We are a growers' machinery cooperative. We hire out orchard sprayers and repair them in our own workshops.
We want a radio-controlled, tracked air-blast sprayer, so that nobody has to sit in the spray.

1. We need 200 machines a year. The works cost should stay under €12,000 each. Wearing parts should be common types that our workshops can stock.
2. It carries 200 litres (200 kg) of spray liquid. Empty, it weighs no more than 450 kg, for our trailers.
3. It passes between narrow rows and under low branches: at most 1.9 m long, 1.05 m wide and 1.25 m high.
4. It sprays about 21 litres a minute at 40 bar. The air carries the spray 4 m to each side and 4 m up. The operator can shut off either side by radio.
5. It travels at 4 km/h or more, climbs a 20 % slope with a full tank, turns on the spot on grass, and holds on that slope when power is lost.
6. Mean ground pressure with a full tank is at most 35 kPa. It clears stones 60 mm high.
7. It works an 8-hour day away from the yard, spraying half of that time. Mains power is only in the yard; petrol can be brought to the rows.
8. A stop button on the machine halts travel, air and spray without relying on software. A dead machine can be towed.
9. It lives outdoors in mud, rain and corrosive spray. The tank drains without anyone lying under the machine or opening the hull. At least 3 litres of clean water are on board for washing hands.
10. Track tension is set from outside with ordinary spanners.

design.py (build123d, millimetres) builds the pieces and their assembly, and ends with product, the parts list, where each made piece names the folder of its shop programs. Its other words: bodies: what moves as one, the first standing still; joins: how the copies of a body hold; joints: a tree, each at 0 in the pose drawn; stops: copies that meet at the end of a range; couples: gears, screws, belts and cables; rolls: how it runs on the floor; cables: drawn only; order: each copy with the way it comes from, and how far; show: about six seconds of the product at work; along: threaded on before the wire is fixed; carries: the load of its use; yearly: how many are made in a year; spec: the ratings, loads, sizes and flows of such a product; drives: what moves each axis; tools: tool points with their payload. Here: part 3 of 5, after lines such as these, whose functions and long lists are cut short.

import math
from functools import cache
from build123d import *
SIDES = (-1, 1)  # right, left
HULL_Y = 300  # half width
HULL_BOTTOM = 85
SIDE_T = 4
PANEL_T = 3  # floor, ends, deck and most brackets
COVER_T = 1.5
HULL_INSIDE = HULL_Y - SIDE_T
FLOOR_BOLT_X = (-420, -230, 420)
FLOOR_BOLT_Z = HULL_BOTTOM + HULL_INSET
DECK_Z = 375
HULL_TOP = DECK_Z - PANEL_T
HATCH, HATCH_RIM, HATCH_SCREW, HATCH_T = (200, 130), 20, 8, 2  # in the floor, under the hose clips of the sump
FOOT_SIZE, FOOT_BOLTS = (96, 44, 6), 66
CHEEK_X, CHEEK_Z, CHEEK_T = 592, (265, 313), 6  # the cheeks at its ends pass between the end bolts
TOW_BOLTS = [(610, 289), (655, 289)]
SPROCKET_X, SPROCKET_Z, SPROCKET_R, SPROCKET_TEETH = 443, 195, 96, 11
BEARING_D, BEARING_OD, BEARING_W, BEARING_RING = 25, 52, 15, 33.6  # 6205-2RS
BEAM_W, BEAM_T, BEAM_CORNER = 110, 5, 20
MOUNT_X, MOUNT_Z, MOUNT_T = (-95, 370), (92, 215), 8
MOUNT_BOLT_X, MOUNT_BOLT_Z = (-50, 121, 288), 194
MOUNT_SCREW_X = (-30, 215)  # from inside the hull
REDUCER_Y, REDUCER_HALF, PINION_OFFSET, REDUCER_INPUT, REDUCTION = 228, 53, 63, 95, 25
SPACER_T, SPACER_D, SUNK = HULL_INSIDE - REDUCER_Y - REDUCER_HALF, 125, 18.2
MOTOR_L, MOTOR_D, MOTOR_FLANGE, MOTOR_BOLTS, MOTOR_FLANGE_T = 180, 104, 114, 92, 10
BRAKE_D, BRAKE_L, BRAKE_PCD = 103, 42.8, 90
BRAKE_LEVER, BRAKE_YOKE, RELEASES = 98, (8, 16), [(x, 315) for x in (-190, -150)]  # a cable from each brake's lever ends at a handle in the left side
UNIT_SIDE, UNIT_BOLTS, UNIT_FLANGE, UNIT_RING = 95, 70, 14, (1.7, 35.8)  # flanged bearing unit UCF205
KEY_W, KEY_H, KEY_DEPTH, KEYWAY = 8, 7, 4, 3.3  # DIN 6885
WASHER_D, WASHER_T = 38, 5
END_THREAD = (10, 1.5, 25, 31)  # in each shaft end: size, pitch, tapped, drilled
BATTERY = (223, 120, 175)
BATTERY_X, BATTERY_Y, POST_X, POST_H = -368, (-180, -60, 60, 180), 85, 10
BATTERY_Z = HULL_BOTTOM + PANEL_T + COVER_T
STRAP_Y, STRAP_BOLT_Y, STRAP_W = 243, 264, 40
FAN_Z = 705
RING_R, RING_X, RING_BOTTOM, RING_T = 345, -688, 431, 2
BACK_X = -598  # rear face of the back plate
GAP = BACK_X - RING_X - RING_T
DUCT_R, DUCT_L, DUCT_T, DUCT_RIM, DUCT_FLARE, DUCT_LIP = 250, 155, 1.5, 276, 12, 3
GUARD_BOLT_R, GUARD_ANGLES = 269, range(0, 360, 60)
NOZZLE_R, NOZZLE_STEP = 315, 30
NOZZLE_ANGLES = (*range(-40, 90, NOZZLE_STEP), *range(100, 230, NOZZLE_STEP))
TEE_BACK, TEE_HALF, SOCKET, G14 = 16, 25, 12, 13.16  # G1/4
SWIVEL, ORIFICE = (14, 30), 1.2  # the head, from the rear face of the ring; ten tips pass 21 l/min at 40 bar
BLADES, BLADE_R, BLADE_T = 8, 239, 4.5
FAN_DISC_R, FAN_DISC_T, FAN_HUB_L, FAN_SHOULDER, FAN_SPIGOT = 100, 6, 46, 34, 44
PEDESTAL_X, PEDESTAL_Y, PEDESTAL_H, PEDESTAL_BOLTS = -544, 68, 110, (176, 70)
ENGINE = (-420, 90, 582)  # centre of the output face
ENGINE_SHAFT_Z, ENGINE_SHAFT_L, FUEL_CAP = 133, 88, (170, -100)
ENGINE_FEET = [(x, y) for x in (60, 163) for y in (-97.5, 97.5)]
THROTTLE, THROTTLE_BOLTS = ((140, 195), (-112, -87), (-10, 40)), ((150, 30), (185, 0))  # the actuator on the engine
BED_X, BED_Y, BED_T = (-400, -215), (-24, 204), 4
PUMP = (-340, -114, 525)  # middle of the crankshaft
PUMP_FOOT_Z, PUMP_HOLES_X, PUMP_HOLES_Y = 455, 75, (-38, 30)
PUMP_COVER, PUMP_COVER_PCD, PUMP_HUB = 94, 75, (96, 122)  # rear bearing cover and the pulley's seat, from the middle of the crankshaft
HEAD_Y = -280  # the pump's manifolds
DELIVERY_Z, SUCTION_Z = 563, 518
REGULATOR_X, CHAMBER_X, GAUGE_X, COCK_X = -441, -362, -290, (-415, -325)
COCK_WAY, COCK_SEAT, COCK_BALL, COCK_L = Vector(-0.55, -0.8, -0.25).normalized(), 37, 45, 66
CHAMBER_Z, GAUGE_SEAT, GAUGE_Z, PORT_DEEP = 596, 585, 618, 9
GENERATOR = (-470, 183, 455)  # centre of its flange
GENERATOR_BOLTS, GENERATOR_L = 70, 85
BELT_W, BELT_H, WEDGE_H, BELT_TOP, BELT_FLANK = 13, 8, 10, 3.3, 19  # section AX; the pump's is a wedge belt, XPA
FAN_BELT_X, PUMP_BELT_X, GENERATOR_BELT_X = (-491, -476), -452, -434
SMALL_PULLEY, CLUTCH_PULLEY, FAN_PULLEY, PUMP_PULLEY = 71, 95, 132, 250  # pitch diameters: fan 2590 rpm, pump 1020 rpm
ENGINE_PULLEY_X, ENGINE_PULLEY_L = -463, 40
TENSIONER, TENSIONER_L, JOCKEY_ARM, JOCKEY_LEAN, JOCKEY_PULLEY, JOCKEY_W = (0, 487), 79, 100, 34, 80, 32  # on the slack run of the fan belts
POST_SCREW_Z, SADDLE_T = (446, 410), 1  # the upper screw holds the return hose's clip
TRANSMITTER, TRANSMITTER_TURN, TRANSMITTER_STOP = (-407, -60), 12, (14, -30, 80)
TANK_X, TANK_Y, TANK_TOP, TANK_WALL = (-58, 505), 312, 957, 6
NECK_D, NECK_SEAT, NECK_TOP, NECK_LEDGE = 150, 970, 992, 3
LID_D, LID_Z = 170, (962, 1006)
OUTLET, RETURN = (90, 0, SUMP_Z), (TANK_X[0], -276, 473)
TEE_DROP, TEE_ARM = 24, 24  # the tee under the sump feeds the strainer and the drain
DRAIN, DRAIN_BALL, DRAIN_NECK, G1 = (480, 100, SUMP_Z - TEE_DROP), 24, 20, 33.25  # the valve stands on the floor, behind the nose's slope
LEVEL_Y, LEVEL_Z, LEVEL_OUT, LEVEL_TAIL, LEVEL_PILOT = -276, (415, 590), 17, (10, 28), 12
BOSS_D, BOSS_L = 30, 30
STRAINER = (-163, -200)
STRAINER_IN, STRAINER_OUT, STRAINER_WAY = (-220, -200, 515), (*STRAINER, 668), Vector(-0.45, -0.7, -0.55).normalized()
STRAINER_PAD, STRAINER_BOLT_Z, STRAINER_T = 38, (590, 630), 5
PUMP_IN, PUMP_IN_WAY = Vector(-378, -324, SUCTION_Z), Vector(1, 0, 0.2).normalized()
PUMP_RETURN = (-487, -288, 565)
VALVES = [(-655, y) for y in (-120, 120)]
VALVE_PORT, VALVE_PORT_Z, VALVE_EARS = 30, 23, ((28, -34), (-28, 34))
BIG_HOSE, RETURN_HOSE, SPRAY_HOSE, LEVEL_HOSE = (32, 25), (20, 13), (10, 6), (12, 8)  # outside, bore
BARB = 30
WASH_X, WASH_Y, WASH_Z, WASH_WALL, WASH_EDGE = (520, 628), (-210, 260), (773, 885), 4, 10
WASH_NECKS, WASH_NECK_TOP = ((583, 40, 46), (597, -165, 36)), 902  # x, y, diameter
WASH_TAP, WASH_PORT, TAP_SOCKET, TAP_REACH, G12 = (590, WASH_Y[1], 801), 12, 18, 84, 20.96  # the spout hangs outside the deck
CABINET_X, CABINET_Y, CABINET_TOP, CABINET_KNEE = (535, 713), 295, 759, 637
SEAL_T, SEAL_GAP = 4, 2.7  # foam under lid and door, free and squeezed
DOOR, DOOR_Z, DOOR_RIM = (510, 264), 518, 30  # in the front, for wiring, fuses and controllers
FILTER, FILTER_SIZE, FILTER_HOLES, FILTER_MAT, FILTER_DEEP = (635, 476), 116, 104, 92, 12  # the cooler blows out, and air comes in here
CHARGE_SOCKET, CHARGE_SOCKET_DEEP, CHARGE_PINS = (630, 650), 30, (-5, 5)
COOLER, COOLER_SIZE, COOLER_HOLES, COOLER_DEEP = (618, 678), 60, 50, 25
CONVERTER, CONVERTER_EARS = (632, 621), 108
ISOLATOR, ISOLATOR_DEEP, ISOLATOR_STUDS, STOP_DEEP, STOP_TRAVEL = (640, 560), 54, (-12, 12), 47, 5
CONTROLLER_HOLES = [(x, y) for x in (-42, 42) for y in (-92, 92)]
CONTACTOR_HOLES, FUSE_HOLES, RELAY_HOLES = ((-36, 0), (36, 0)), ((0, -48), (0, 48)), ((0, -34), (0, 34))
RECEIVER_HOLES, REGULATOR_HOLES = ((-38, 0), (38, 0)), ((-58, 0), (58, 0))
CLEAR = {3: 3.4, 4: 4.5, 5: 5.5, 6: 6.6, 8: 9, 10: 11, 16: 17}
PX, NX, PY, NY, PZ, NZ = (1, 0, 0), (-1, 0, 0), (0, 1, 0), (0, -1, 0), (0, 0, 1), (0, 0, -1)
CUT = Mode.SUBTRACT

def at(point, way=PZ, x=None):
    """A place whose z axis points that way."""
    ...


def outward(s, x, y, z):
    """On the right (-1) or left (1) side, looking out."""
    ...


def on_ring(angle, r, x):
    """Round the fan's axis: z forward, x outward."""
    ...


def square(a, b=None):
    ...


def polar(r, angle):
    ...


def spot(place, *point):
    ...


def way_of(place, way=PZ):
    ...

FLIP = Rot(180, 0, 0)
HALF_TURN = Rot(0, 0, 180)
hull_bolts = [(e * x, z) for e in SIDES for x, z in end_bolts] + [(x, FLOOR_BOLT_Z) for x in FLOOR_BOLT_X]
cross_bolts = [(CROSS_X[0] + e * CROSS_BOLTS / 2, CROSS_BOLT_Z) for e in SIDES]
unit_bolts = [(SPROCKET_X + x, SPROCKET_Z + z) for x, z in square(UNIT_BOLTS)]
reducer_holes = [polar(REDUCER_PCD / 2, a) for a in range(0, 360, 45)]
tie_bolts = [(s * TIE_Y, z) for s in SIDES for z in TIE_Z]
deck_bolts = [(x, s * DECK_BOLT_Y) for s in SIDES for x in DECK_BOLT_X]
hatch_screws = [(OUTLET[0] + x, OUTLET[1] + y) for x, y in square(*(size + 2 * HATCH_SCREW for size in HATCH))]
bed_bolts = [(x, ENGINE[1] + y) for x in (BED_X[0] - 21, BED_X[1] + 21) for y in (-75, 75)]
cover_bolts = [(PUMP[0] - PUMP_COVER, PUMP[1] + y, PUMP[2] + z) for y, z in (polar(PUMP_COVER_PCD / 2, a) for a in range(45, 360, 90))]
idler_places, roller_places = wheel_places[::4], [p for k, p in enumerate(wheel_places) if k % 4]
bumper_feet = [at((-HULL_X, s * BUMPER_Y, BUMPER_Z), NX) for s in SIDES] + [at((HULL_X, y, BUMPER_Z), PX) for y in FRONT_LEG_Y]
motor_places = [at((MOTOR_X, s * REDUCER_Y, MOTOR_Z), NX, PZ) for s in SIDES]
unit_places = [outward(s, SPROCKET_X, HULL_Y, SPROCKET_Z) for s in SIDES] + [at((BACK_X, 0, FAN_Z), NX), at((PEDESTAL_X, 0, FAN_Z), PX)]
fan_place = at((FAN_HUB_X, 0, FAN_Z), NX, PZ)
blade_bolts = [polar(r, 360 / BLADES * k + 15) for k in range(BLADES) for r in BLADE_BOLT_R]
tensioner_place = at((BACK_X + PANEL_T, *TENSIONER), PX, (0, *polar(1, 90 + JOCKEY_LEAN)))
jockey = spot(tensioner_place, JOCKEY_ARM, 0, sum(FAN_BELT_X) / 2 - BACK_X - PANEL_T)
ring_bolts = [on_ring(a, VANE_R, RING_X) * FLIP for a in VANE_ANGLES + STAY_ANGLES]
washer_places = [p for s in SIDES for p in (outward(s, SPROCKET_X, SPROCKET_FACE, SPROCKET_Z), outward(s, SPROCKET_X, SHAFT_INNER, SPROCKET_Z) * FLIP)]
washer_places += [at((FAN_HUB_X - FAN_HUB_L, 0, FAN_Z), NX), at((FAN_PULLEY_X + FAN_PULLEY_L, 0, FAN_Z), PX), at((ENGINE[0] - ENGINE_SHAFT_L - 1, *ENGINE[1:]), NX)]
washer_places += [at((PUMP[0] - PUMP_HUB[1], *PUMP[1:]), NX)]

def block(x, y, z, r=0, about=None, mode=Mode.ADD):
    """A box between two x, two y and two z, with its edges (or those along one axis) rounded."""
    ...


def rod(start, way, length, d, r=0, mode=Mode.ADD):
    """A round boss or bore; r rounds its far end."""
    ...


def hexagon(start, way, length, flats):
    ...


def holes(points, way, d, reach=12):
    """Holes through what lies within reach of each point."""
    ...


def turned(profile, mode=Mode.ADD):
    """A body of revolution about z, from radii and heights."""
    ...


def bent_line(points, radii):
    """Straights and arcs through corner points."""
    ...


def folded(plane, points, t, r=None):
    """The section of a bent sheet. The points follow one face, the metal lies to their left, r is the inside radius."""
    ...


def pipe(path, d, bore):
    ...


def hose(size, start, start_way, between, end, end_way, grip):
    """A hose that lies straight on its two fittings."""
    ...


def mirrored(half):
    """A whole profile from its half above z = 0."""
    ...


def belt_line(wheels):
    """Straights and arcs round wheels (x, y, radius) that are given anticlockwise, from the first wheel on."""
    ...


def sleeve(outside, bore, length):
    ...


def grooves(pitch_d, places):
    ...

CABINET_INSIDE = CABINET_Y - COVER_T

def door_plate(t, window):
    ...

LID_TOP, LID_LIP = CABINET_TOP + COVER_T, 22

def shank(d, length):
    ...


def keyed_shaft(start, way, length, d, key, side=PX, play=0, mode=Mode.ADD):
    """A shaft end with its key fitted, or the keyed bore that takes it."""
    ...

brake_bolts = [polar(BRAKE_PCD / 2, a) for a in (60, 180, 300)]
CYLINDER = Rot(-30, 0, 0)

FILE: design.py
def make_engine_block():
    with BuildPart() as engine:
        block((8, 205), (-82, 82), (18 - ENGINE_SHAFT_Z, 95), 25, Axis.X)
        block((42, 181), (-113, 113), (-ENGINE_SHAFT_Z, 22 - ENGINE_SHAFT_Z), 8, Axis.Z)
        rod((0, 0, 0), PX, 10, 110)
        with Locations(CYLINDER * Pos(110, 10, 0)):
            Cylinder(42, 190, align=(Align.CENTER, Align.CENTER, Align.MIN))
            with Locations(*[(0, 0, 112 + 10 * k) for k in range(8)]):
                Box(120, 100, 3)  # fins
            with Locations((0, 0, 208)):
                Box(110, 96, 42)  # head
            with Locations((0, 0, 238)):
                Box(86, 70, 22)  # valve cover
        for x in (40, 165):
            block((x, x + 20), (-75, -45), (80, 128))  # the tank's brackets
        for z in (-60, -20, 20, 60):
            block((14, 200), (-87, -80), (z - 2, z + 2))  # ribs
        block(THROTTLE[0], (THROTTLE[1][1], -80), THROTTLE[2])  # pad for the throttle actuator
        holes([(x, THROTTLE[1][1], z) for x, z in THROTTLE_BOLTS], PY, 6, 14)
        rod((90, -98, 80), PX, 110, 56, 6)  # starter motor
        hexagon((155, -98, 100), PZ, 22, 22)  # fuel cock
        rod((0, 0, 0), PX, 40, BEARING_D + 0.2, mode=CUT)
        holes([(x, y, -ENGINE_SHAFT_Z) for x, y in ENGINE_FEET], PZ, 10, 22)
    return engine.part


def make_engine_tank():
    with BuildPart() as tank:
        block((-8, 236), (-200, -5), (128, 306), 24)
        block((18, 210), (-210, -198), (180, 275), 4, Axis.Y)  # raised panel
        rod((*FUEL_CAP, 300), PZ, 22, 70, 5)  # filler cap
        rod((205, 0, 0), PX, 70, 350, 28)  # cowl of the cooling fan
    return tank.part


def make_engine_starter():
    with BuildPart() as starter:
        rod((275, 0, 0), PX, 71, 176, 18)
        with Locations(at((346, 0, 0), PX)):
            with PolarLocations(48, 12):
                Box(34, 8, 8, mode=CUT)
        with Locations(Rot(45, 0, 0)):
            block((300, 318), (70, 112), (-10, 10), 5, Axis.X)  # pull handle, toward the open left side
    return starter.part


def make_throttle_actuator():
    """It works the governor's lever, from idle to full speed."""
    (x0, x1), (y0, y1), (_, top) = THROTTLE
    with BuildPart() as actuator:
        block(*THROTTLE, 4, Axis.Y)
        rod((x0 + 14, (y0 + y1) / 2, top), PZ, 5, 10)
        block((x0 - 30, x0 + 18), (y1 - 16, y1 - 9), (top + 3, top + 6))  # arm
        holes([(x, y1, z) for x, z in THROTTLE_BOLTS], PY, CLEAR[6], y1 - y0)
    return actuator.part


def make_air_cleaner():
    with BuildPart() as cleaner:
        block((215, 356), (5, 128), (200, 308), 14)
        block((165, 230), (90, 120), (160, 215), 5, Axis.X)  # carburettor and inlet
    return cleaner.part


def make_silencer():
    with BuildPart() as silencer:
        block((-5, 50), (10, 135), (185, 300), 14)
        block((30, 55), (95, 120), (160, 200), 5, Axis.X)
        rod((22, 130, 250), PY, 30, 26)
        rod((22, 140, 250), PY, 20, 22, mode=CUT)
    return silencer.part


def make_heat_shield():
    with BuildPart() as shield:
        extrude(folded(Plane.XY.offset(190), [(45, 141), (-11, 141), (-11, 15)], 1, 16), amount=105)
        for y in (40, 100):
            rod((-10.5, y, 242), PX, 5.5, 12)  # spot-welded feet
        holes([(22, 141, 250)], PY, 32)
        with BuildSketch(Plane.YZ.offset(-12)):
            with Locations((70, 216), (70, 268)):
                with GridLocations(14, 0, 7, 1):
                    SlotOverall(32, 6, rotation=90)
        extrude(amount=3, mode=CUT)
    return shield.part


def make_crankshaft():
    with BuildPart() as crank:
        rod((39, 0, 0), NX, 42, BEARING_D)
        keyed_shaft((-3, 0, 0), NX, ENGINE_SHAFT_L - 3, BEARING_D, KEY_W, PZ)
        rod((-0.5, 0, 0), NX, 2.5, 34)  # shoulder
        rod((-ENGINE_SHAFT_L, 0, 0), PX, 25, 10, mode=CUT)
    return crank.part


CLUTCH_SLEEVE, CLUTCH_SHOES = 17, 55  # radii


def make_clutch_hub():
    """z runs back from the engine pulley."""
    seat = ENGINE_PULLEY_X - ENGINE[0] + ENGINE_SHAFT_L + 1
    with BuildPart() as hub:
        turned([(0, 0), (20, 0), (20, 2.9), (CLUTCH_SLEEVE, 2.9), (CLUTCH_SLEEVE, 42), (CLUTCH_SHOES, 42), (CLUTCH_SHOES, 70), (24, 70), (24, seat), (0, seat)])
        with Locations((0, 0, 56)):
            with PolarLocations(45, 3):
                Box(30, 5, 30, mode=CUT)  # between the shoes
        keyed_shaft((0, 0, 0), PZ, seat, BEARING_D, KEY_W, play=0.3, mode=CUT)
    return hub.part


def make_clutch():
    """The drum with its pulley, which runs free on the hub at idle."""
    rim, bore = CLUTCH_PULLEY / 2 + BELT_TOP, CLUTCH_SLEEVE + 0.03
    with BuildPart() as drum:
        turned([(bore, 3), (rim, 3), (rim, 38), (60, 38), (60, 72), (CLUTCH_SHOES, 72), (CLUTCH_SHOES, 41.5), (bore, 41.5)])
        grooves(CLUTCH_PULLEY, [ENGINE_PULLEY_X - x for x in FAN_BELT_X])
    return drum.part


def make_tensioner():
    middle = jockey.X - tensioner_place.position.X
    with BuildPart() as tensioner:
        rod((0, 0, 0), PZ, 8, 58)
        block((-19, 19), (-19, 19), (0, TENSIONER_L), 6, Axis.Z)
        with BuildSketch(Plane.XY.offset(TENSIONER_L)):
            with Locations((JOCKEY_ARM / 2, 0)):
                SlotCenterToCenter(JOCKEY_ARM, 35)
        extrude(amount=7)
        rod((JOCKEY_ARM, 0, TENSIONER_L), PZ, middle - JOCKEY_W / 2 - 0.1 - TENSIONER_L, 20)
        rod((JOCKEY_ARM, 0, TENSIONER_L), PZ, middle + JOCKEY_W / 2 - TENSIONER_L, 12)
        rod((0, 0, 0), PZ, 22, 10, mode=CUT)
    return tensioner.part


def make_jockey_pulley():
    with BuildPart() as wheel:
        turned(mirrored([(6.03, JOCKEY_W / 2), (JOCKEY_PULLEY / 2 + BELT_TOP, JOCKEY_W / 2)]))
        grooves(JOCKEY_PULLEY, [x - jockey.X for x in FAN_BELT_X])
    return wheel.part


def belt(driver, *wheels, high=BELT_H):
    """A V-belt in the plane z = 0, from a pitch diameter on the engine's axis anticlockwise round the wheels (y, z, pitch diameter)."""
    path = belt_line([(y, z, d / 2) for y, z, d in ((*ENGINE[1:], driver), *wheels)])
    low = BELT_W / 2 - high * math.tan(math.radians(BELT_FLANK))
    with BuildPart() as part:
        with BuildSketch(Plane(path @ 0, (path % 0).cross(Vector(PZ)), path % 0)):
            Polygon((BELT_TOP, -BELT_W / 2), (BELT_TOP, BELT_W / 2), (BELT_TOP - high, low), (BELT_TOP - high, -low), align=None)
        sweep(path=path)
    return part.part


def make_generator():
    with BuildPart() as case:
        block((-12, 0), (-46, 46), (-46, 46), 10, Axis.X)
        rod((-12, 0, 0), NX, GENERATOR_L - 12, 124, 8)
        with BuildSketch(Plane.YZ.offset(-30)):
            with PolarLocations(62, 20, 9):
                Rectangle(8, 8)
        extrude(amount=-42, mode=CUT)
        rod((0, 0, 0), NX, 40, 17.2, mode=CUT)
        holes([(0, *p) for p in square(GENERATOR_BOLTS)], PX, 8, 16)
    return case.part


def make_generator_pulley():
    middle = GENERATOR_BELT_X - GENERATOR[0]
    with BuildPart() as wheel:
        rod((0, 0, -39.9), PZ, 39.9 + middle, 17)
        rod((0, 0, middle - 10), PZ, 20, SMALL_PULLEY + 2 * BELT_TOP)
        grooves(SMALL_PULLEY, [middle])
    return wheel.part


# Bought: the pump, drawn where it stands


def hose_tail(start, way, length, d):
    """For a hose of bore d, which it stretches by 3 %."""
    rod(start, way, length, 1.03 * d)
    for back in (6, 12):
        add(Solid.make_cone(0.515 * d + 0.5, d / 2, 5, Plane(Vector(start) + Vector(way) * (length - back), z_dir=way)))  # barb


def cock_place(x):
    return at((x, HEAD_Y, DELIVERY_Z + 6), COCK_WAY)


pump_ports = [Pos(CHAMBER_X, HEAD_Y, CHAMBER_Z), Pos(GAUGE_X, HEAD_Y, GAUGE_SEAT), *(cock_place(x) * Pos(0, 0, COCK_SEAT) for x in COCK_X)]


def make_pump_case():
    x, y, z = PUMP
    with BuildPart() as case:
        block((x - 85, x + 92), (y - 72, y + 62), (PUMP_FOOT_Z + 8, z + 62), 16)
        block((x - 50, x + 50), (y - 52, y + 44), (PUMP_FOOT_Z, z), 6, Axis.Z)
        block((x - 66, x + 66), (HEAD_Y + 42, y - 60), (z - 30, z + 54), 8, Axis.Y)  # plunger guides
        block((x + 22, x + 56), (HEAD_Y + 42, y - 60), (PUMP_FOOT_Z + 3, z), 4, Axis.Y)
        rod((x - PUMP_COVER, y, z), PX, 190, 74)  # bearing covers
        rod((x - PUMP_COVER, y, z), PX, 16, 90)
        holes(cover_bolts, PX, 6, 14)
        rod((x, y, z + 60), PZ, 14, 34, 3)  # oil filler
        rod((x - PUMP_COVER, y, z), PX, PUMP_COVER - 34, 24.2, mode=CUT)
        rod((x - 34, y, z), NX, 20.2, 40.2, mode=CUT)
        holes([(x + e * PUMP_HOLES_X / 2, y + v, PUMP_FOOT_Z) for e in SIDES for v in PUMP_HOLES_Y], PZ, 8, 18)
    return case.part


def make_pump_head():
    y, (rx, ry, rz) = HEAD_Y, PUMP_RETURN
    with BuildPart() as head:
        block((PUMP[0] - 66, PUMP[0] + 66), (y + 5, y + 42), (SUCTION_Z - 16, DELIVERY_Z + 12), 6, Axis.Y)
        block((REGULATOR_X - 8, GAUGE_X + 24), (y - 18, y + 18), (DELIVERY_Z - 17, DELIVERY_Z + 17), 9)
        block((REGULATOR_X - 10, GAUGE_X + 24), (y - 19, y + 19), (SUCTION_Z - 20, SUCTION_Z + 20), 10)
        for x in (-45, 0, 45):
            hexagon((PUMP[0] + x, y + 30, DELIVERY_Z + 10), PZ, 14, 17)  # valve caps
        hexagon((PUMP[0], y, SUCTION_Z - 18), NZ, 28, 19)  # drain
        hexagon((CHAMBER_X, y, DELIVERY_Z + 15), PZ, CHAMBER_Z - DELIVERY_Z - 15, 24)
        hexagon((GAUGE_X, y, DELIVERY_Z + 15), PZ, GAUGE_SEAT - DELIVERY_Z - 15, 19)
        rod((REGULATOR_X, y, DELIVERY_Z), PZ, 60, 30, 5)  # pressure regulator
        rod((REGULATOR_X, y, DELIVERY_Z), PZ, 157, 16)
        rod((REGULATOR_X, y, 687), PZ, 4, 38)  # its lock ring
        hexagon((REGULATOR_X - 24, y - 10, DELIVERY_Z + 3), NY, 14, 18)  # relief lever's hub
        block((REGULATOR_X - 26, REGULATOR_X), (y - 12, y), (DELIVERY_Z - 3, DELIVERY_Z + 9))
        elbow = [Vector(REGULATOR_X, ry, 597), Vector(rx, ry, 597), Vector(PUMP_RETURN)]
        pipe(Wire(bent_line(elbow, [16])), RETURN_HOSE[0], 0)
        hose_tail(PUMP_RETURN, NZ, BARB - 5, RETURN_HOSE[1])
        inlet = [Vector(PUMP_IN.X, y, SUCTION_Z), PUMP_IN, PUMP_IN + PUMP_IN_WAY * 45]
        pipe(Wire(bent_line(inlet, [19])), BIG_HOSE[0], 0)
        hose_tail(inlet[-1], PUMP_IN_WAY, BARB, BIG_HOSE[1])
        for x in COCK_X:
            rod(cock_place(x).position, COCK_WAY, COCK_SEAT, 19)
        inlet[-1] += PUMP_IN_WAY * BARB
        elbow[-1] -= Vector(0, 0, BARB)
        ways = [(inlet, 19, 19), (elbow, 16, 9)]
        add([Solid.sweep(Face(Wire.make_circle(d / 2, Plane(p[0], z_dir=p[1] - p[0]))), Wire(bent_line(p, [r]))) for p, r, d in ways], mode=CUT)
        for z, d in ((SUCTION_Z, 22), (DELIVERY_Z, 16)):
            rod((REGULATOR_X - 3, y, z), PX, GAUGE_X - REGULATOR_X + 10, d, mode=CUT)
        for x in (-45, 0, 45):
            rod((PUMP[0] + x, y + 13, SUCTION_Z), PZ, DELIVERY_Z - SUCTION_Z, 4, mode=CUT)
            for z in (SUCTION_Z + 3, DELIVERY_Z - 3):
                rod((PUMP[0] + x, y, z), PY, 30, 10, mode=CUT)  # valve ports
            rod((PUMP[0] + x, y + 26, SUCTION_Z - 4), PZ, DELIVERY_Z - SUCTION_Z + 8, 14, mode=CUT)
        rod((REGULATOR_X, y - 2, DELIVERY_Z), PZ, 42, 15, mode=CUT)
        for port, reach in zip(pump_ports, (CHAMBER_Z - DELIVERY_Z, GAUGE_SEAT - DELIVERY_Z, COCK_SEAT, COCK_SEAT)):
            rod(port.position, -way_of(port), reach, 7, mode=CUT)
            rod(port.position, -way_of(port), PORT_DEEP + 1, G14, mode=CUT)
    return head.part


def make_air_chamber():
    with BuildPart() as chamber:
        Cylinder(33, 113, align=(Align.CENTER, Align.CENTER, Align.MIN))
        fillet(chamber.edges().filter_by(GeomType.CIRCLE), 17)
        rod((0, 0, 0), NZ, PORT_DEEP, G14)
        turned([(0, -PORT_DEEP), (3.5, -PORT_DEEP), (3.5, 2), (16, 2), (31, 17), (31, 96), (16, 111), (0, 111)], CUT)
    return chamber.part


def make_regulator_knob():
    with BuildPart() as knob:
        turned([(0, 0), (25, 0), (24, 14), (19, 22), (0, 23)])
        with PolarLocations(28, 8):
            Cylinder(6, 50, mode=CUT)
        rod((0, 0, 0), PZ, 12, 16, mode=CUT)
    return knob.part


def make_gauge():
    with BuildPart() as gauge:
        rod((0, 0, -14), PZ, 28, 54)
        hexagon((0, -25, 0), NY, GAUGE_Z - GAUGE_SEAT - 25, 14)
        rod((0, GAUGE_SEAT - GAUGE_Z, 0), NY, PORT_DEEP, G14)
        rod((0, 0, 14), NZ, 3, 47, mode=CUT)
        rod((0, 0, 11), PZ, 1, 49, mode=CUT)  # the bezel holds the dial
    return gauge.part


def make_gauge_dial():
    with BuildPart() as dial:
        rod((0, 0, 11), PZ, 1, 49)
        with BuildSketch(Plane.XY.offset(12)):
            with PolarLocations(19, 11, -45, 297):
                Rectangle(5, 0.8)  # ticks
        extrude(amount=-0.4, mode=CUT)
        with BuildSketch(Plane.XY.offset(12)):
            Circle(2.5)
            Rectangle(30, 1.6, rotation=35)  # hand
        extrude(amount=1)
    return dial.part


def make_cock():
    with BuildPart() as cock:
        rod((0, 0, COCK_SEAT), NZ, PORT_DEEP, G14)
        rod((0, 0, COCK_SEAT), PZ, 16, 20)
        hexagon((0, 0, COCK_SEAT + 16), PZ, COCK_L - COCK_SEAT - 16, 16)
        rod((0, 0, 0), PZ, COCK_L, SPRAY_HOSE[1], mode=CUT)
        rod((0, -4, COCK_BALL), PY, 10, 12.1, mode=CUT)
        rod((0, 0, COCK_BALL), PY, 11, 7.1, mode=CUT)
        rod((0, 0, COCK_L), NZ, SOCKET, SPRAY_HOSE[0], mode=CUT)
    return cock.part


def make_cock_lever():
    with BuildPart() as lever:
        rod((0, -3.95, COCK_BALL), PY, 9.9, 12)  # the ball
        rod((0, 0, COCK_BALL), PY, 18, 7)
        holes([(0, 0, COCK_BALL)], PZ, SPRAY_HOSE[1])
        block((-5, 5), (17, 22), (COCK_SEAT, COCK_L), 2)
    return lever.part


def make_pump_crank():
    seat, end = PUMP_HUB[0], PUMP_HUB[1] - 1
    with BuildPart() as crank:
        rod((0, 0, 34.1), PZ, seat - 34.1, 24)
        rod((0, 0, 34.1), PZ, 20, 40)  # shoulder
        rod((0, 0, seat), NZ, seat - PUMP_COVER - 0.2, 30)  # collar
        keyed_shaft((0, 0, seat), PZ, end - seat, 24, KEY_W)
        rod((0, 0, end), NZ, END_THREAD[2], END_THREAD[0], mode=CUT)
    return crank.part


def make_pump_pulley():
    rim, start, hub = PUMP_PULLEY / 2 + BELT_TOP, PUMP_HUB[0] - PUMP[0] + PUMP_BELT_X, PUMP_HUB[1] - PUMP_HUB[0]
    with BuildPart() as wheel:
        turned(mirrored([(rim - 18, 10), (rim, 10)]))
        rod((0, 0, start), PZ, hub, 48)
        with BuildSketch(Plane.XY.offset(-5)):
            with PolarLocations((rim + 2) / 2, 3, 60):
                Rectangle(rim - 36, 24)
        extrude(amount=10)
        grooves(PUMP_PULLEY, [0])
        keyed_shaft((0, 0, start), PZ, hub, 24, KEY_W, play=0.3, mode=CUT)
    return wheel.part

# Bought: plumbing

STRAINER_TIP = Vector(STRAINER_OUT) + STRAINER_WAY * 85


def make_strainer():
    (x, y), tail = STRAINER, Vector(STRAINER_IN)
    elbow = [Vector(x, y, 592), Vector(tail.X, y, 592), tail + Vector(0, 0, BARB + 5)]
    with BuildPart() as head:
        rod((x, y, 568), PZ, 80, 66, 8)
        rod((x, y, 640), PZ, 38, 48)
        block((x - 14, x + 14), (y + 20, y + STRAINER_PAD), (STRAINER_BOLT_Z[0] - 12, STRAINER_BOLT_Z[1] + 12), 4, Axis.Y)
        pipe(Wire(bent_line(elbow, [20])), BIG_HOSE[0], 0)
        hose_tail(elbow[-1], NZ, BARB + 5, BIG_HOSE[1])
        rod(Vector(STRAINER_OUT) + STRAINER_WAY * 20, STRAINER_WAY, 65 - BARB, BIG_HOSE[0])
        hose_tail(STRAINER_TIP - STRAINER_WAY * BARB, STRAINER_WAY, BARB, BIG_HOSE[1])
        rod((x, y, 568), PZ, 110, 36, mode=CUT)
        rod(STRAINER_OUT, STRAINER_WAY, 85, 19, mode=CUT)
        add(Solid.sweep(Face(Wire.make_circle(9.5, Plane(elbow[0], z_dir=NX))), Wire(bent_line([*elbow[:2], tail], [20]))), mode=CUT)
        holes([(x, y + STRAINER_PAD, z) for z in STRAINER_BOLT_Z], PY, 6, 13)
    return head.part


def make_strainer_bowl():
    with BuildPart() as bowl:
        turned([(0, 0), (28, 0), (34, 8), (36, 100), (31, 100), (30, 10), (26, 4), (0, 4)])
        turned([(15, 3), (17, 3), (17, 99), (15, 99)])  # screen
    return bowl.part


def make_strainer_cap():
    with BuildPart() as cap:
        rod((0, 0, 0), PZ, 24, 58, 3)
        with PolarLocations(31, 12):
            Cylinder(3.5, 50, mode=CUT)
    return cap.part


def make_tank_barb(size, length):
    """Spun onto the tank's wall; z points out of the tank."""
    with BuildPart() as barb:
        r = size[1] / 2
        turned([(0, 0), (r + 7, 0), (r + 7, 5), (r - 1, 7), (0, 7)])
        hose_tail((0, 0, 0), PZ, length, size[1])
        rod((0, 0, 0), PZ, length, 0.76 * size[1], mode=CUT)
    return barb.part


def make_sump_tee():
    """Spun onto the sump's floor; z points out of the tank."""
    middle, reach = (0, 0, TEE_DROP), TEE_ARM + BARB + 1
    with BuildPart() as tee:
        rod((0, 0, 0), PZ, 5, 44)
        rod((0, 0, 0), PZ, TEE_DROP, 28)
        rod((-TEE_ARM, 0, TEE_DROP), PX, 2 * TEE_ARM, 30)
        for way in (PX, NX):
            hose_tail(middle, way, reach, BIG_HOSE[1])
        holes([middle], PX, 19, reach)
        rod((0, 0, 0), PZ, TEE_DROP, 18, mode=CUT)
    return tee.part


def make_drain_valve():
    """About the face that bears on its bracket; the liquid runs along x."""
    ball, reach = (DRAIN_BALL, 0, 0), DRAIN_NECK + BARB + 1
    with BuildPart() as valve:
        hose_tail((0, 0, 0), NX, reach, BIG_HOSE[1])
        rod((0, 0, 0), NX, DRAIN_NECK, G1)
        rod((0, 0, 0), PX, 2 * DRAIN_BALL - 4, 44, 4)
        hose_tail((0, 0, 0), PX, 2 * DRAIN_BALL + 22, BIG_HOSE[1])  # takes a hose to the collecting vessel
        rod(ball, PY, 26, 18)
        holes([(0, 0, 0)], PX, 19, 2 * reach)
        holes([ball], PY, 30.1, 12)
        rod(ball, PY, 26, 10.1, mode=CUT)
    return valve.part


def make_drain_lever():
    ball = (DRAIN_BALL, 0, 0)
    with BuildPart() as lever:
        rod((DRAIN_BALL, -11.95, 0), PY, 23.9, 30)
        rod(ball, PY, 30, 10)
        holes([ball], PZ, 19, 16)
        block((DRAIN_BALL - 8, DRAIN_BALL + 8), (27, 35), (-10, 48), 3)
    return lever.part


def make_drain_nut():
    with BuildPart() as nut:
        hexagon((0, 0, 0), PZ, 10, 41)
        rod((0, 0, 0), PZ, 10, G1, mode=CUT)
    return nut.part


def make_tank_boss(d, length):
    with BuildPart() as boss:
        turned([(0, 0), (BOSS_D / 2, 0), (BOSS_D / 2, 4), (11, 6), (11, length), (0, length)])
        rod((0, 0, length), NZ, min(length - 2, 20), d, mode=CUT)
    return boss.part


def make_level_elbow():
    """Spun onto the tank's wall; z points out of the tank, the tail along x."""
    corner = (0, 0, LEVEL_OUT)
    with BuildPart() as elbow:
        rod((0, 0, 0), PZ, 4, 28)
        rod((0, 0, 0), NZ, TANK_WALL - 1, LEVEL_PILOT)  # the pilot centres it while it spins
        rod((0, 0, 0), PZ, LEVEL_OUT + 7, 14, 2)
        hose_tail(corner, PX, LEVEL_TAIL[1], LEVEL_HOSE[1])
        rod((0, 0, LEVEL_OUT + 3.5), NZ, LEVEL_OUT + 3.5 + TANK_WALL, 8, mode=CUT)
        rod(corner, PX, LEVEL_TAIL[1], 5.5, mode=CUT)
    return elbow.part


def make_level_tube():
    return sleeve(*LEVEL_HOSE, LEVEL_Z[1] - LEVEL_Z[0] - 2 * LEVEL_TAIL[0])


def make_tank_neck():
    r, height = NECK_D / 2 - TANK_WALL, NECK_TOP - NECK_SEAT
    with BuildPart() as neck:
        turned([(r - NECK_LEDGE, 0), (NECK_D / 2, 0), (NECK_D / 2, height), (r, height), (r, NECK_LEDGE), (r - NECK_LEDGE, NECK_LEDGE)])
    return neck.part


def make_filler_basket():
    rim, r, height = NECK_D / 2 - TANK_WALL - 0.3, NECK_D / 2 - TANK_WALL - NECK_LEDGE - 0.3, NECK_TOP - NECK_SEAT - NECK_LEDGE
    with BuildPart() as basket:
        turned([(0, -160), (r - 8, -160), (r, 0), (rim, 0), (rim, height), (r - 1.5, height), (r - 1.5, 0), (r - 9.5, -158.5), (0, -158.5)])
        with Locations((0, 0, -90)):
            with PolarLocations(r - 5, 24):
                Box(12, 1.5, 110, mode=CUT)  # mesh
    return basket.part


def make_wash_neck(d):
    return sleeve(d, d - 2 * WASH_WALL, WASH_NECK_TOP - WASH_Z[1])


def make_tank_lid():
    height = LID_Z[1] - LID_Z[0]
    with BuildPart() as lid:
        rod((0, 0, 0), PZ, height, LID_D - 6, 12)
        with BuildSketch():
            with PolarLocations(LID_D / 2 - 5, 16):
                RectangleRounded(10, 9, 2)
        extrude(amount=height - 11)
        rod((0, 0, 0), PZ, NECK_TOP - LID_Z[0], NECK_D, mode=CUT)
        rod((0, 0, 0), PZ, NECK_SEAT - LID_Z[0], NECK_D + 3, mode=CUT)
        rod((0, 0, 0), PZ, height - 4, NECK_D - 2 * TANK_WALL - 6, mode=CUT)
        rod((0, 0, 0), PZ, height, 8, mode=CUT)  # breather
    return lid.part


CAP_DEEP = 14


def make_wash_cap(neck, outside, height):
    with BuildPart() as cap:
        rod((0, 0, 0), PZ, height, outside, 3)
        with PolarLocations(outside / 2 + 1.5, 14):
            Cylinder(2.8, 2 * height, mode=CUT)
        rod((0, 0, 0), PZ, CAP_DEEP, neck, mode=CUT)
    return cap.part


def make_tap_socket():
    with BuildPart() as socket:
        turned([(WASH_PORT / 2, 0), (17, 0), (17, 4), (14, 6), (14, TAP_SOCKET), (G12 / 2, TAP_SOCKET), (G12 / 2, 4), (WASH_PORT / 2, 4)])
    return socket.part


def make_wash_tap():
    spout = (0, 0, TAP_REACH)
    with BuildPart() as tap:
        rod((0, 0, 0), NZ, 12, G12)
        hexagon((0, 0, 0), PZ, 6, 24)
        rod((0, 0, 0), PZ, TAP_REACH + 10, 20, 3)
        rod(spout, PY, 22, 12)
        rod(spout, NY, 16, 10)
        block((-16, 16), (-24, -14), (TAP_REACH - 3, TAP_REACH + 3), 2)
        rod((0, 0, -12), PZ, TAP_REACH + 16, 10, mode=CUT)
        rod(spout, PY, 22, 7, mode=CUT)
    return tap.part


def make_hose_clip(d):
    with BuildPart() as clip:
        turned([(d / 2, -4.5), (d / 2 + 0.8, -4.5), (d / 2 + 0.8, 4.5), (d / 2, 4.5)])
        block((-8, 8), (d / 2 + 0.2, d / 2 + 8), (-5, 5), 2, Axis.X)  # worm housing
    return clip.part


def make_hose_saddle():
    """A P-clip about the return hose, which runs along x."""
    r, drop = RETURN_HOSE[0] / 2, RETURN[2] - POST_SCREW_Z[0]
    with BuildPart() as saddle:
        rod((-7, 0, 0), PX, 14, 2 * (r + SADDLE_T))
        block((-7, 7), (r, r + SADDLE_T), (-drop - 8, 0))
        holes([(0, 0, 0)], PX, 2 * r)
        holes([(0, r, -drop)], PY, CLEAR[6], 3)
    return saddle.part


def make_section_valve():
    """Inlet at -y, outlet at -x."""
    z = VALVE_PORT_Z
    with BuildPart() as valve:
        block((-39, 39), (-45, 45), (0, PANEL_T), 8, Axis.Z)
        block((-17, 17), (-17, 17), (0, z + 15), 4, Axis.Z)
        for way in (NY, NX):
            hexagon((0, 0, z), way, VALVE_PORT, 17)
        rod((0, 17, z), PY, 40, 30, 2)  # coil
        for way in (NY, NX):
            rod(Vector(0, 0, z) - Vector(way) * 3, way, VALVE_PORT + 3, SPRAY_HOSE[1] if way == NY else 5, mode=CUT)
            rod(Vector(0, 0, z) + Vector(way) * VALVE_PORT, -Vector(way), SOCKET, SPRAY_HOSE[0], mode=CUT)
        holes([(*p, 0) for p in VALVE_EARS], PZ, CLEAR[8], PANEL_T)
    return valve.part


def make_nozzle_tee():
    with BuildPart() as tee:
        hexagon((0, 0, 0), NZ, TEE_BACK - 4, 18)
        rod((0, -TEE_HALF + 2, -TEE_BACK), PY, 2 * TEE_HALF - 4, 14)
        for way in (PY, NY):
            hexagon(Vector(0, 0, -TEE_BACK) + Vector(way) * (TEE_HALF - 11), way, 11, 15)
        rod((0, 0, 0), PZ, SWIVEL[0] - 2, G14)
        rod((0, -TEE_HALF, -TEE_BACK), PY, 2 * TEE_HALF, SPRAY_HOSE[1], mode=CUT)
        rod((0, 0, -TEE_BACK), PZ, 40, 5.6, mode=CUT)
        for way in (PY, NY):
            rod(Vector(0, 0, -TEE_BACK) + Vector(way) * TEE_HALF, -Vector(way), SOCKET, SPRAY_HOSE[0], mode=CUT)
    return tee.part


def make_nozzle_body():
    low, high = SWIVEL
    with BuildPart() as body:
        hexagon((0, 0, RING_T), PZ, low - RING_T, 18)
        rod((0, 0, low), PZ, high - low, 12)
        hexagon((0, 0, high), PZ, 7, 16)  # sets the swivel's friction
        rod((0, 0, high), PZ, 17, 14, 3)  # drip stop
        rod((0, 0, 0), PZ, low - 1.5, G14, mode=CUT)
        rod((0, 0, 0), PZ, high - 3, 5.6, mode=CUT)
        block((0, 7), (-2.5, 2.5), (low + 5.5, high - 5.5), mode=CUT)  # port: a quarter turn shuts the nozzle
    return body.part


def make_nozzle_head():
    low, high = SWIVEL
    middle = (0, 0, (low + high) / 2)
    with BuildPart() as head:
        rod((0, 0, low), PZ, high - low, 20)
        rod(middle, PX, 18, 13)
        hexagon(Vector(middle) + Vector(16, 0, 0), PX, 9, 17)
        rod(middle, PX, 29, 12, 2)
        rod((0, 0, low), PZ, high - low, 12.06, mode=CUT)
        rod(middle, PX, 26, 5, mode=CUT)
        rod(middle, PX, 29, ORIFICE, mode=CUT)
    return head.part


def make_blanking_plug():
    with BuildPart() as plug:
        rod((0, 0, 0), PZ, 4, 13)
        rod((0, 0, 0), NZ, SOCKET - 1, SPRAY_HOSE[0])
    return plug.part


def socket_of(angle, up):
    """The bottom of a tee's socket toward the larger (1) or smaller (-1) angle, and the way out of it."""
    place = on_ring(angle, NOZZLE_R, RING_X)
    return spot(place, 0, -up * (TEE_HALF - SOCKET), -TEE_BACK), way_of(place, (0, -up, 0))


def make_link_hose():
    (a, u), (b, v) = socket_of(NOZZLE_ANGLES[0], 1), socket_of(NOZZLE_ANGLES[1], -1)
    return hose(SPRAY_HOSE, a, u, [], b, -v, SOCKET + 4)


def valve_socket(k, way):
    return Vector(*VALVES[k], DECK_Z + VALVE_PORT_Z) + Vector(way) * (VALVE_PORT - SOCKET)


def make_riser_hose(k):
    s = SIDES[k]
    end, way = socket_of(NOZZLE_ANGLES[-k], s)
    return hose(SPRAY_HOSE, valve_socket(k, NX), NX, [(-724, s * 136, 416)], end, -way, SOCKET + 3)


FEED_WAYS = ([(-412, -350, 516), (-452, -338, 462), (-500, -312, 416), (-560, -303, 398), (-625, -272, 396), (-652, -205, 398)],
             [(-515, -340, 490), (-570, -312, 440), (-607, -272, 412), (-610, -200, 410), (-609, -100, 410), (-610, -30, 410), (-640, 45, 402)])


def make_feed_hose(k):
    return hose(SPRAY_HOSE, spot(cock_place(COCK_X[1 - k]), 0, 0, COCK_L - SOCKET), COCK_WAY, FEED_WAYS[k], valve_socket(k, NY), PY, SOCKET + 3)


tee_middle = Vector(OUTLET) - Vector(0, 0, TEE_DROP)


def bent_hose(path, radii):
    with BuildPart() as part:
        pipe(Wire(bent_line(path, radii)), *BIG_HOSE)
    return part.part


def make_suction_hose():
    tail, z = Vector(STRAINER_IN), tee_middle.Z
    return bent_hose([tee_middle - Vector(TEE_ARM + 1, 0, 0), Vector(-90, OUTLET[1], z), Vector(tail.X, tail.Y, z), tail + Vector(0, 0, BARB + 4)], [110, 100])


def make_drain_hose():
    z = tee_middle.Z
    return bent_hose([tee_middle + Vector(TEE_ARM + 1, 0, 0), Vector(220, OUTLET[1], z), Vector(360, DRAIN[1], z), Vector(DRAIN) - Vector(DRAIN_NECK + 1, 0, 0)], [150, 150])


def make_inlet_hose():
    return hose(BIG_HOSE, PUMP_IN + PUMP_IN_WAY * 46, PUMP_IN_WAY, [(-244, -310, 562)], STRAINER_TIP - STRAINER_WAY * (BARB - 1), -STRAINER_WAY, BARB)


def make_return_hose():
    between = [(-455, -290, 484), (-385, -290, 456), (-305, -288, 449), (-205, -282, 462)]
    return hose(RETURN_HOSE, Vector(PUMP_RETURN) - Vector(0, 0, 1), NZ, between, Vector(RETURN) - Vector(8, 0, 0), PX, BARB)


def make_fan_guard():
    with BuildPart() as guard:
        for a in GUARD_ANGLES:
            rod((*polar(20, a), 2), (*polar(1, a), 0), GUARD_BOLT_R - 24, 3.5)
            rod((*polar(GUARD_BOLT_R, a), 0), PZ, 4, 13)  # eye
        rod((0, 0, 0), PZ, 4, 60)
        add([Solid.make_torus(r, 1.25, Plane.XY.offset(4).rotated((0, 0, 30))) for r in range(42, 256, 14)])
        holes([(*polar(GUARD_BOLT_R, a), 0) for a in GUARD_ANGLES], PZ, CLEAR[5])
    return guard.part


# Bought: electrics

EAR_T = 3


def eared(ears, size, r=3, screw=5):
    """A unit on a plate with screw holes."""
    w, h = (max(size[k] / 2, *(abs(e[k]) + 7 for e in ears)) for k in (0, 1))
    block((-w, w), (-h, h), (0, EAR_T), 3, Axis.Z)
    block((-size[0] / 2, size[0] / 2), (-size[1] / 2, size[1] / 2), (0, size[2]), r, Axis.Z)
    for x, y, d in size[3]:
        rod((x, y, size[2]), PZ, STUD, d)
    holes([(*e, 0) for e in ears], PZ, CLEAR[screw], EAR_T)


STUD = 8
CONVERTER_HOLES = [(e * CONVERTER_EARS / 2, 0) for e in SIDES]
CONTROLLER = (110, 168, 50, [(-32, 55, 14), (32, 55, 14), (0, -20, 22), (28, -50, 16), (0, 20, 12)])  # width, height, depth, terminals and sockets
CONTACTOR_SIZE = (56, 56, 58, [(-14, 10, 12), (14, 10, 12), (0, -16, 10)])
FUSE_SIZE = (30, 78, 24, [(0, -26, 12), (0, 26, 12)])
REGULATOR_SIZE = (100, 70, 36, [(-36, -18, 12), (-12, -18, 12), (12, -18, 12), (36, -18, 10)])
RELAY_SIZE = (36, 50, 45, [(0, -13, 14), (0, 13, 14)])
RECEIVER_SIZE = (60, 40, 20, [(-18, 0, 8), (18, 0, 10)])
CONVERTER_SIZE = (92, 44, 28, [(-20, 0, 10), (20, 0, 10)])


def make_controller():
    with BuildPart() as unit:
        eared(CONTROLLER_HOLES, CONTROLLER, 5)
        for k in range(5):
            for e in SIDES:
                block((e * 55 - 4, e * 55 + 4), (-78, 78), (8 + 8 * k, 12 + 8 * k), mode=CUT)  # fins
    return unit.part


def make_contactor():
    with BuildPart() as unit:
        eared(CONTACTOR_HOLES, CONTACTOR_SIZE, 20)
    return unit.part


def make_fuse_holder():
    with BuildPart() as unit:
        eared(FUSE_HOLES, FUSE_SIZE)
    return unit.part


def make_relay():
    with BuildPart() as unit:
        eared(RELAY_HOLES, RELAY_SIZE)
    return unit.part


def make_charge_socket():
    with BuildPart() as socket:
        rod((0, 0, 0), PZ, 4, 30)
        rod((0, 0, 0), PZ, 16, 26, 3)  # cap
        rod((0, 0, 0), NZ, 14, 22)
        for v in CHARGE_PINS:
            rod((v, 0, 0), NZ, CHARGE_SOCKET_DEEP, 6)
    return socket.part


def make_filter_grille():
    """The louvres shed water toward +y."""
    half, mat = FILTER_SIZE / 2, FILTER_MAT / 2
    with BuildPart() as grille:
        block((-half, half), (-half, half), (0, FILTER_DEEP), 5, Axis.Z)
        block((-mat, mat), (-mat, mat), (0, FILTER_DEEP / 2), mode=CUT)
        with Locations(*[Pos(0, 12 * k, 0.75 * FILTER_DEEP) * Rot(-45, 0, 0) for k in range(-3, 4)]):
            Box(FILTER_MAT - 8, 6, 15, mode=CUT)
        holes([(*p, 0) for p in square(FILTER_HOLES)], PZ, CLEAR[4], FILTER_DEEP)
    return grille.part


def make_filter_mat():
    with BuildPart() as mat:
        Box(FILTER_MAT, FILTER_MAT, FILTER_DEEP / 2, align=(Align.CENTER, Align.CENTER, Align.MIN))
    return mat.part


def make_door_seal():
    return door_plate(SEAL_T, window=True)


def make_lid_seal():
    """A strip inside the lid's flanges and lip."""
    x0, x1, half = CABINET_X[0], CABINET_X[1] + SEAL_GAP, CABINET_Y + SEAL_GAP
    knee = lambda down: (CABINET_KNEE - down * math.tan(math.radians(22.5)), LID_TOP - down)
    edge = lambda down: [(x0, LID_TOP - down), knee(down), (x1, sum(knee(down)) - x1)]
    with BuildPart() as seal:
        with BuildSketch(Plane.XZ):
            Polygon(*edge(13), *edge(5)[::-1], align=None)
        extrude(amount=half, both=True)
        block((x0, x1 - SEAL_T), (SEAL_T - half, half - SEAL_T), (DECK_Z, LID_TOP), mode=CUT)
    return seal.part


def make_charge_regulator():
    with BuildPart() as unit:
        eared(REGULATOR_HOLES, REGULATOR_SIZE)
        for x in range(-42, 43, 12):
            block((x - 3, x + 3), (0, 36), (24, 37), mode=CUT)  # fins
    return unit.part


def make_receiver():
    with BuildPart() as unit:
        eared(RECEIVER_HOLES, RECEIVER_SIZE)
    return unit.part


def make_converter():
    with BuildPart() as unit:
        eared(CONVERTER_HOLES, CONVERTER_SIZE, screw=4)
    return unit.part


def make_cooler_frame():
    half = COOLER_SIZE / 2
    with BuildPart() as frame:
        block((-half, half), (-half, half), (0, COOLER_DEEP), 4, Axis.Z)
        rod((0, 0, 0), PZ, COOLER_DEEP, 57, mode=CUT)
        rod((0, 0, 0), PZ, 3, 31)
        with BuildSketch():
            with PolarLocations(22, 4, 45):
                Rectangle(14.4, 4)
        extrude(amount=3)
        holes([(*p, 0) for p in square(COOLER_HOLES)], PZ, 4.3, COOLER_DEEP)
    return frame.part


def make_cooler_rotor():
    with BuildPart() as rotor:
        rod((0, 0, 3.1), PZ, 21, 31, 1.2)
        with Locations(*[Rot(0, 0, 360 / 7 * k) * Pos(20, 0, 13.5) * Rot(50, 0, 0) for k in range(7)]):
            Box(13.5, 20, 1)
    return rotor.part


def plunger(z, mode=Mode.ADD, travel=0):
    """The stem of a knob or button, caught under the face at z, or the room for it."""
    play = 0.1 * (mode == CUT)
    turned([(0, z + 1), (4 + play, z + 1), (4 + play, z - 4 + play), (6 + play, z - 4 + play), (6 + play, z - 7 - play - travel), (0, z - 7 - play - travel)], mode)


def make_stop_button():
    with BuildPart() as body:
        rod((0, 0, 0), PZ, 11, 29.5, 1.2)
        rod((0, 0, 0), NZ, 13, 22)
        plunger(11, CUT, STOP_TRAVEL)
    return body.part


def make_stop_contacts():
    with BuildPart() as contacts:
        block((-14.5, 14.5), (-14.5, 14.5), (-19, -13), 2, Axis.Z)
        block((-5, 5), (-19, 19), (-STOP_DEEP, -19))
    return contacts.part


def make_stop_head():
    with BuildPart() as head:
        plunger(11)
        rod((0, 0, 11), PZ, 10, 8)
        rod((0, 0, 20), PZ, 19, 40, 9)
    return head.part


def make_isolator():
    """Its neck comes through the panel from behind."""
    with BuildPart() as body:
        rod((0, 0, -COVER_T), NZ, 38, 44, 3)
        rod((0, 0, -COVER_T), PZ, 14 + COVER_T, 22)
        for v in ISOLATOR_STUDS:
            rod((0, v, -ISOLATOR_DEEP), PZ, 20, 8)
        plunger(14, CUT)
    return body.part


def make_isolator_key():
    with BuildPart() as key:
        plunger(14)
        rod((0, 0, 14), PZ, 6, 18)
        block((-10, 10), (-3, 3), (18, 42), 2)
    return key.part


LAMP_FACE, LAMP_LEVEL = 48, Rot(0, -45, 0)


def make_lamp():
    """Its foot stands square on the lid's slope, its head looks ahead."""
    with BuildPart() as head:
        with BuildSketch(Plane.XZ):
            Polygon((-3, 41), (LAMP_FACE, 17), (LAMP_FACE, 101), (17, 131), (-3, 127), align=None)
            fillet(vertices(), 5)
        extrude(amount=58, both=True)
        for y in range(-48, 49, 12):
            block((-7, 5), (y - 3, y + 3), (54, 134), mode=CUT)  # fins
        block((LAMP_FACE - 3, LAMP_FACE), (-50, 50), (29, 93), 8, Axis.X, CUT)
    with BuildPart() as lamp:
        block((-13, 13), (-18, 18), (0, 34))
        shank(8, 16)
        add(LAMP_LEVEL * head.part)
    return lamp.part


def make_lamp_lens():
    with BuildPart() as lens:
        block((LAMP_FACE - 3, LAMP_FACE), (-50, 50), (29, 93), 8, Axis.X)
    return lens.part


def make_aerial():
    """Its foot stands square on the lid's slope, its rod upright."""
    with BuildPart() as aerial:
        hexagon((0, 0, 0), PZ, 5, 12)
        rod((0, 0, 0), PZ, 16, 10)
        rod((0, 0, 0), NZ, 11, 6)
        with Locations((0, 0, 16)):
            Sphere(6.5)
        rod((0, 0, 16), (-1, 0, 1), 91, 10, 4)
    return aerial.part


def make_patch_aerial():
    with BuildPart() as patch:
        block((-32, 32), (-14, 14), (0, 6), 5, Axis.Z)
        block((8, 30), (-8, 8), (0, 22), 4, Axis.Y)
    return patch.part


def make_transmitter():
    with BuildPart() as case:
        block((-78, 78), (-50, 50), (0, 30), 8, Axis.Z)
        block((-96, 96), (-66, 66), (18, 80), 12)
        block((-62, -30), (-69, -60), (24, 84), 3)  # battery latch
        for e in SIDES:
            y = -e * 46
            guard = [Vector(-e * 8, y, 70), Vector(-e * 12, y, 134 - 6 * (e < 0)), Vector(-e * 120, y, 128 - 4 * (e < 0))]
            pipe(Wire(bent_line(guard, [16])), 20, 0)
            rod((-e * 68, y, 72), (-e * 0.42, 0, 1), 58, 14)
            rod((e * 48, 0, 78), PZ, 9, 30, 6)  # stick in its boot
            rod((e * 48, 0, 78), PZ, 16, 9, 3)
        with Locations(TRANSMITTER_STOP):
            plunger(0, CUT)
    return case.part


def make_transmitter_stop():
    with BuildPart() as button:
        plunger(0)
        rod((0, 0, 0), PZ, 10, 20)
        rod((0, 0, 8), PZ, 13, 32, 6)
    return button.part


# Fasteners by their use: kind, thread, length, what a loose nut clamps (None: the thread is in the work or in a weld nut), places


def both(y, points, flip=Pos()):
    return [outward(s, x, y, z) * flip for s in SIDES for x, z in points]


def on_places(places, points, z):
    return [p * Pos(x, y, z) for p in places for x, y in points]


cooler_place = outward(-1, COOLER[0], CABINET_INSIDE, COOLER[1]) * FLIP
converter_place = outward(-1, CONVERTER[0], CABINET_INSIDE, CONVERTER[1]) * FLIP
isolator_place = outward(1, ISOLATOR[0], CABINET_Y, ISOLATOR[1])
charge_place, filter_place = (outward(1, x, CABINET_Y, z) for x, z in (CHARGE_SOCKET, FILTER))
door_place = at((CABINET_X[1] + SEAL_GAP, 0, DOOR_Z), PX)
release_places = [outward(1, x, HULL_Y, z) for x, z in RELEASES]
spacer_places = [outward(s, SPROCKET_X, REDUCER_Y + REDUCER_HALF, SPROCKET_Z) for s in SIDES]
*fuse_places, sensor_place = (Pos(BATTERY_X + e * POST_X, y, BATTERY_Z + BATTERY[2] + POST_H) * turn for e, y, turn in ((1, BATTERY_Y[-1], HALF_TURN), (-1, BATTERY_Y[0], Pos()), (1, BATTERY_Y[0], HALF_TURN)))
duct_place = at((RING_X, 0, FAN_Z), NX)
guard_place = duct_place * Pos(0, 0, DUCT_L)
FIXINGS = {
    "Hull": ("flange", 10, 20, SIDE_T + PANEL_T, both(HULL_Y, hull_bolts[-len(FLOOR_BOLT_X):])),
    "End": ("flange", 10, 20, None, both(HULL_Y, hull_bolts[:-len(FLOOR_BOLT_X)])),  # the ends come off from outside: batteries behind, drives in front
    "Deck": ("flange", 6, 16, SIDE_T + PANEL_T, [Pos(*p, DECK_Z) for p in deck_bolts]),
    "Cross": ("flange", 8, 20, None, both(HULL_Y, cross_bolts)),
    "Bumper": ("flange", 8, 20, FOOT_SIZE[2] + PANEL_T, on_places(bumper_feet, [(e * FOOT_BOLTS / 2, 0) for e in SIDES], FOOT_SIZE[2])),
    "Towing": ("flange", 10, 25, None, both(HULL_Y + CHEEK_T, TOW_BOLTS)),
    "Strap": ("flange", 8, 16, None, [at((BATTERY_X, s * STRAP_BOLT_Y, HULL_BOTTOM), NZ) for s in SIDES]),
    "Axle": ("flange", 16, 25, None, [p * turn * Pos(0, 0, BEAM_W / 2) for p in roller_places for turn in (FLIP, Pos())]),
    "Idler": ("flange", 16, 130, None, [p * Pos(0, 0, BEAM_W / 2) for p in idler_places]),
    "Hatch": ("round", 6, 12, None, [at((*p, HULL_BOTTOM - HATCH_T), NZ) for p in hatch_screws]),
    "Mount": ("flange", 10, 25, MOUNT_T + SIDE_T, both(HULL_Y + MOUNT_T, [(x, MOUNT_BOLT_Z) for x in MOUNT_BOLT_X])),
    "Floor": ("flange", 10, 30, None, both(HULL_INSIDE - PANEL_T, [(x, FLOOR_BOLT_Z) for x in MOUNT_SCREW_X], FLIP)),
    "Spacer": ("sunk", 8, 25, None, on_places(spacer_places, reducer_holes[::2], SPACER_T + 1.12 * 8 - SUNK / 2)),
    "Post fuse": ("flange", 6, 10, None, [p * Pos(0, 0, 2) for p in (*fuse_places, sensor_place)]),
    "Reducer": ("flange", 10, 30, None, both(HULL_Y + UNIT_FLANGE, unit_bolts)),
    "Motor": ("flange", 8, 20, None, on_places(motor_places, square(MOTOR_BOLTS), MOTOR_FLANGE_T)),
    "Brake": ("round", 5, 50, None, on_places(motor_places, brake_bolts, MOTOR_L + BRAKE_L)),
    "Shaft": ("flange", 10, 25, None, [p * Pos(0, 0, WASHER_T) for p in washer_places]),
    "Bearing": ("flange", 10, 30, UNIT_FLANGE + PANEL_T, on_places(unit_places[2:3], square(UNIT_BOLTS), UNIT_FLANGE)),
    "Front bearing": ("flange", 10, 30, UNIT_FLANGE + SIDE_T, on_places(unit_places[3:], square(UNIT_BOLTS), UNIT_FLANGE)),
    "Pedestal": ("flange", 8, 20, SIDE_T + PANEL_T, [at((BACK_X, y, FAN_Z + z), NX) for y, z in square(*PEDESTAL_BOLTS)]),
    "Blade": ("flange", 6, 16, None, on_places([fan_place], blade_bolts, FAN_SHOULDER + FAN_DISC_T + BLADE_T + PANEL_T)),
    "Ring": ("flange", 6, 100, RING_T + GAP + PANEL_T, ring_bolts),
    "Tie": ("flange", 8, 16, 2 * PANEL_T, [at((BACK_X + 2 * PANEL_T, *p), PX) for p in tie_bolts]),
    "Guard": ("round", 5, 16, 4 + DUCT_T, on_places([guard_place], [polar(GUARD_BOLT_R, a) for a in GUARD_ANGLES], 4)),
    "Engine": ("flange", 10, 20, None, [at((ENGINE[0] + x, ENGINE[1] + y, ENGINE[2] - ENGINE_SHAFT_Z - BED_T), NZ) for x, y in ENGINE_FEET]),
    "Bed": ("flange", 8, 20, None, [at((*p, HULL_TOP), NZ) for p in bed_bolts]),
    "Throttle": ("flange", 6, 35, None, [Pos(ENGINE) * at((x, THROTTLE[1][0], z), NY) for x, z in THROTTLE_BOLTS]),
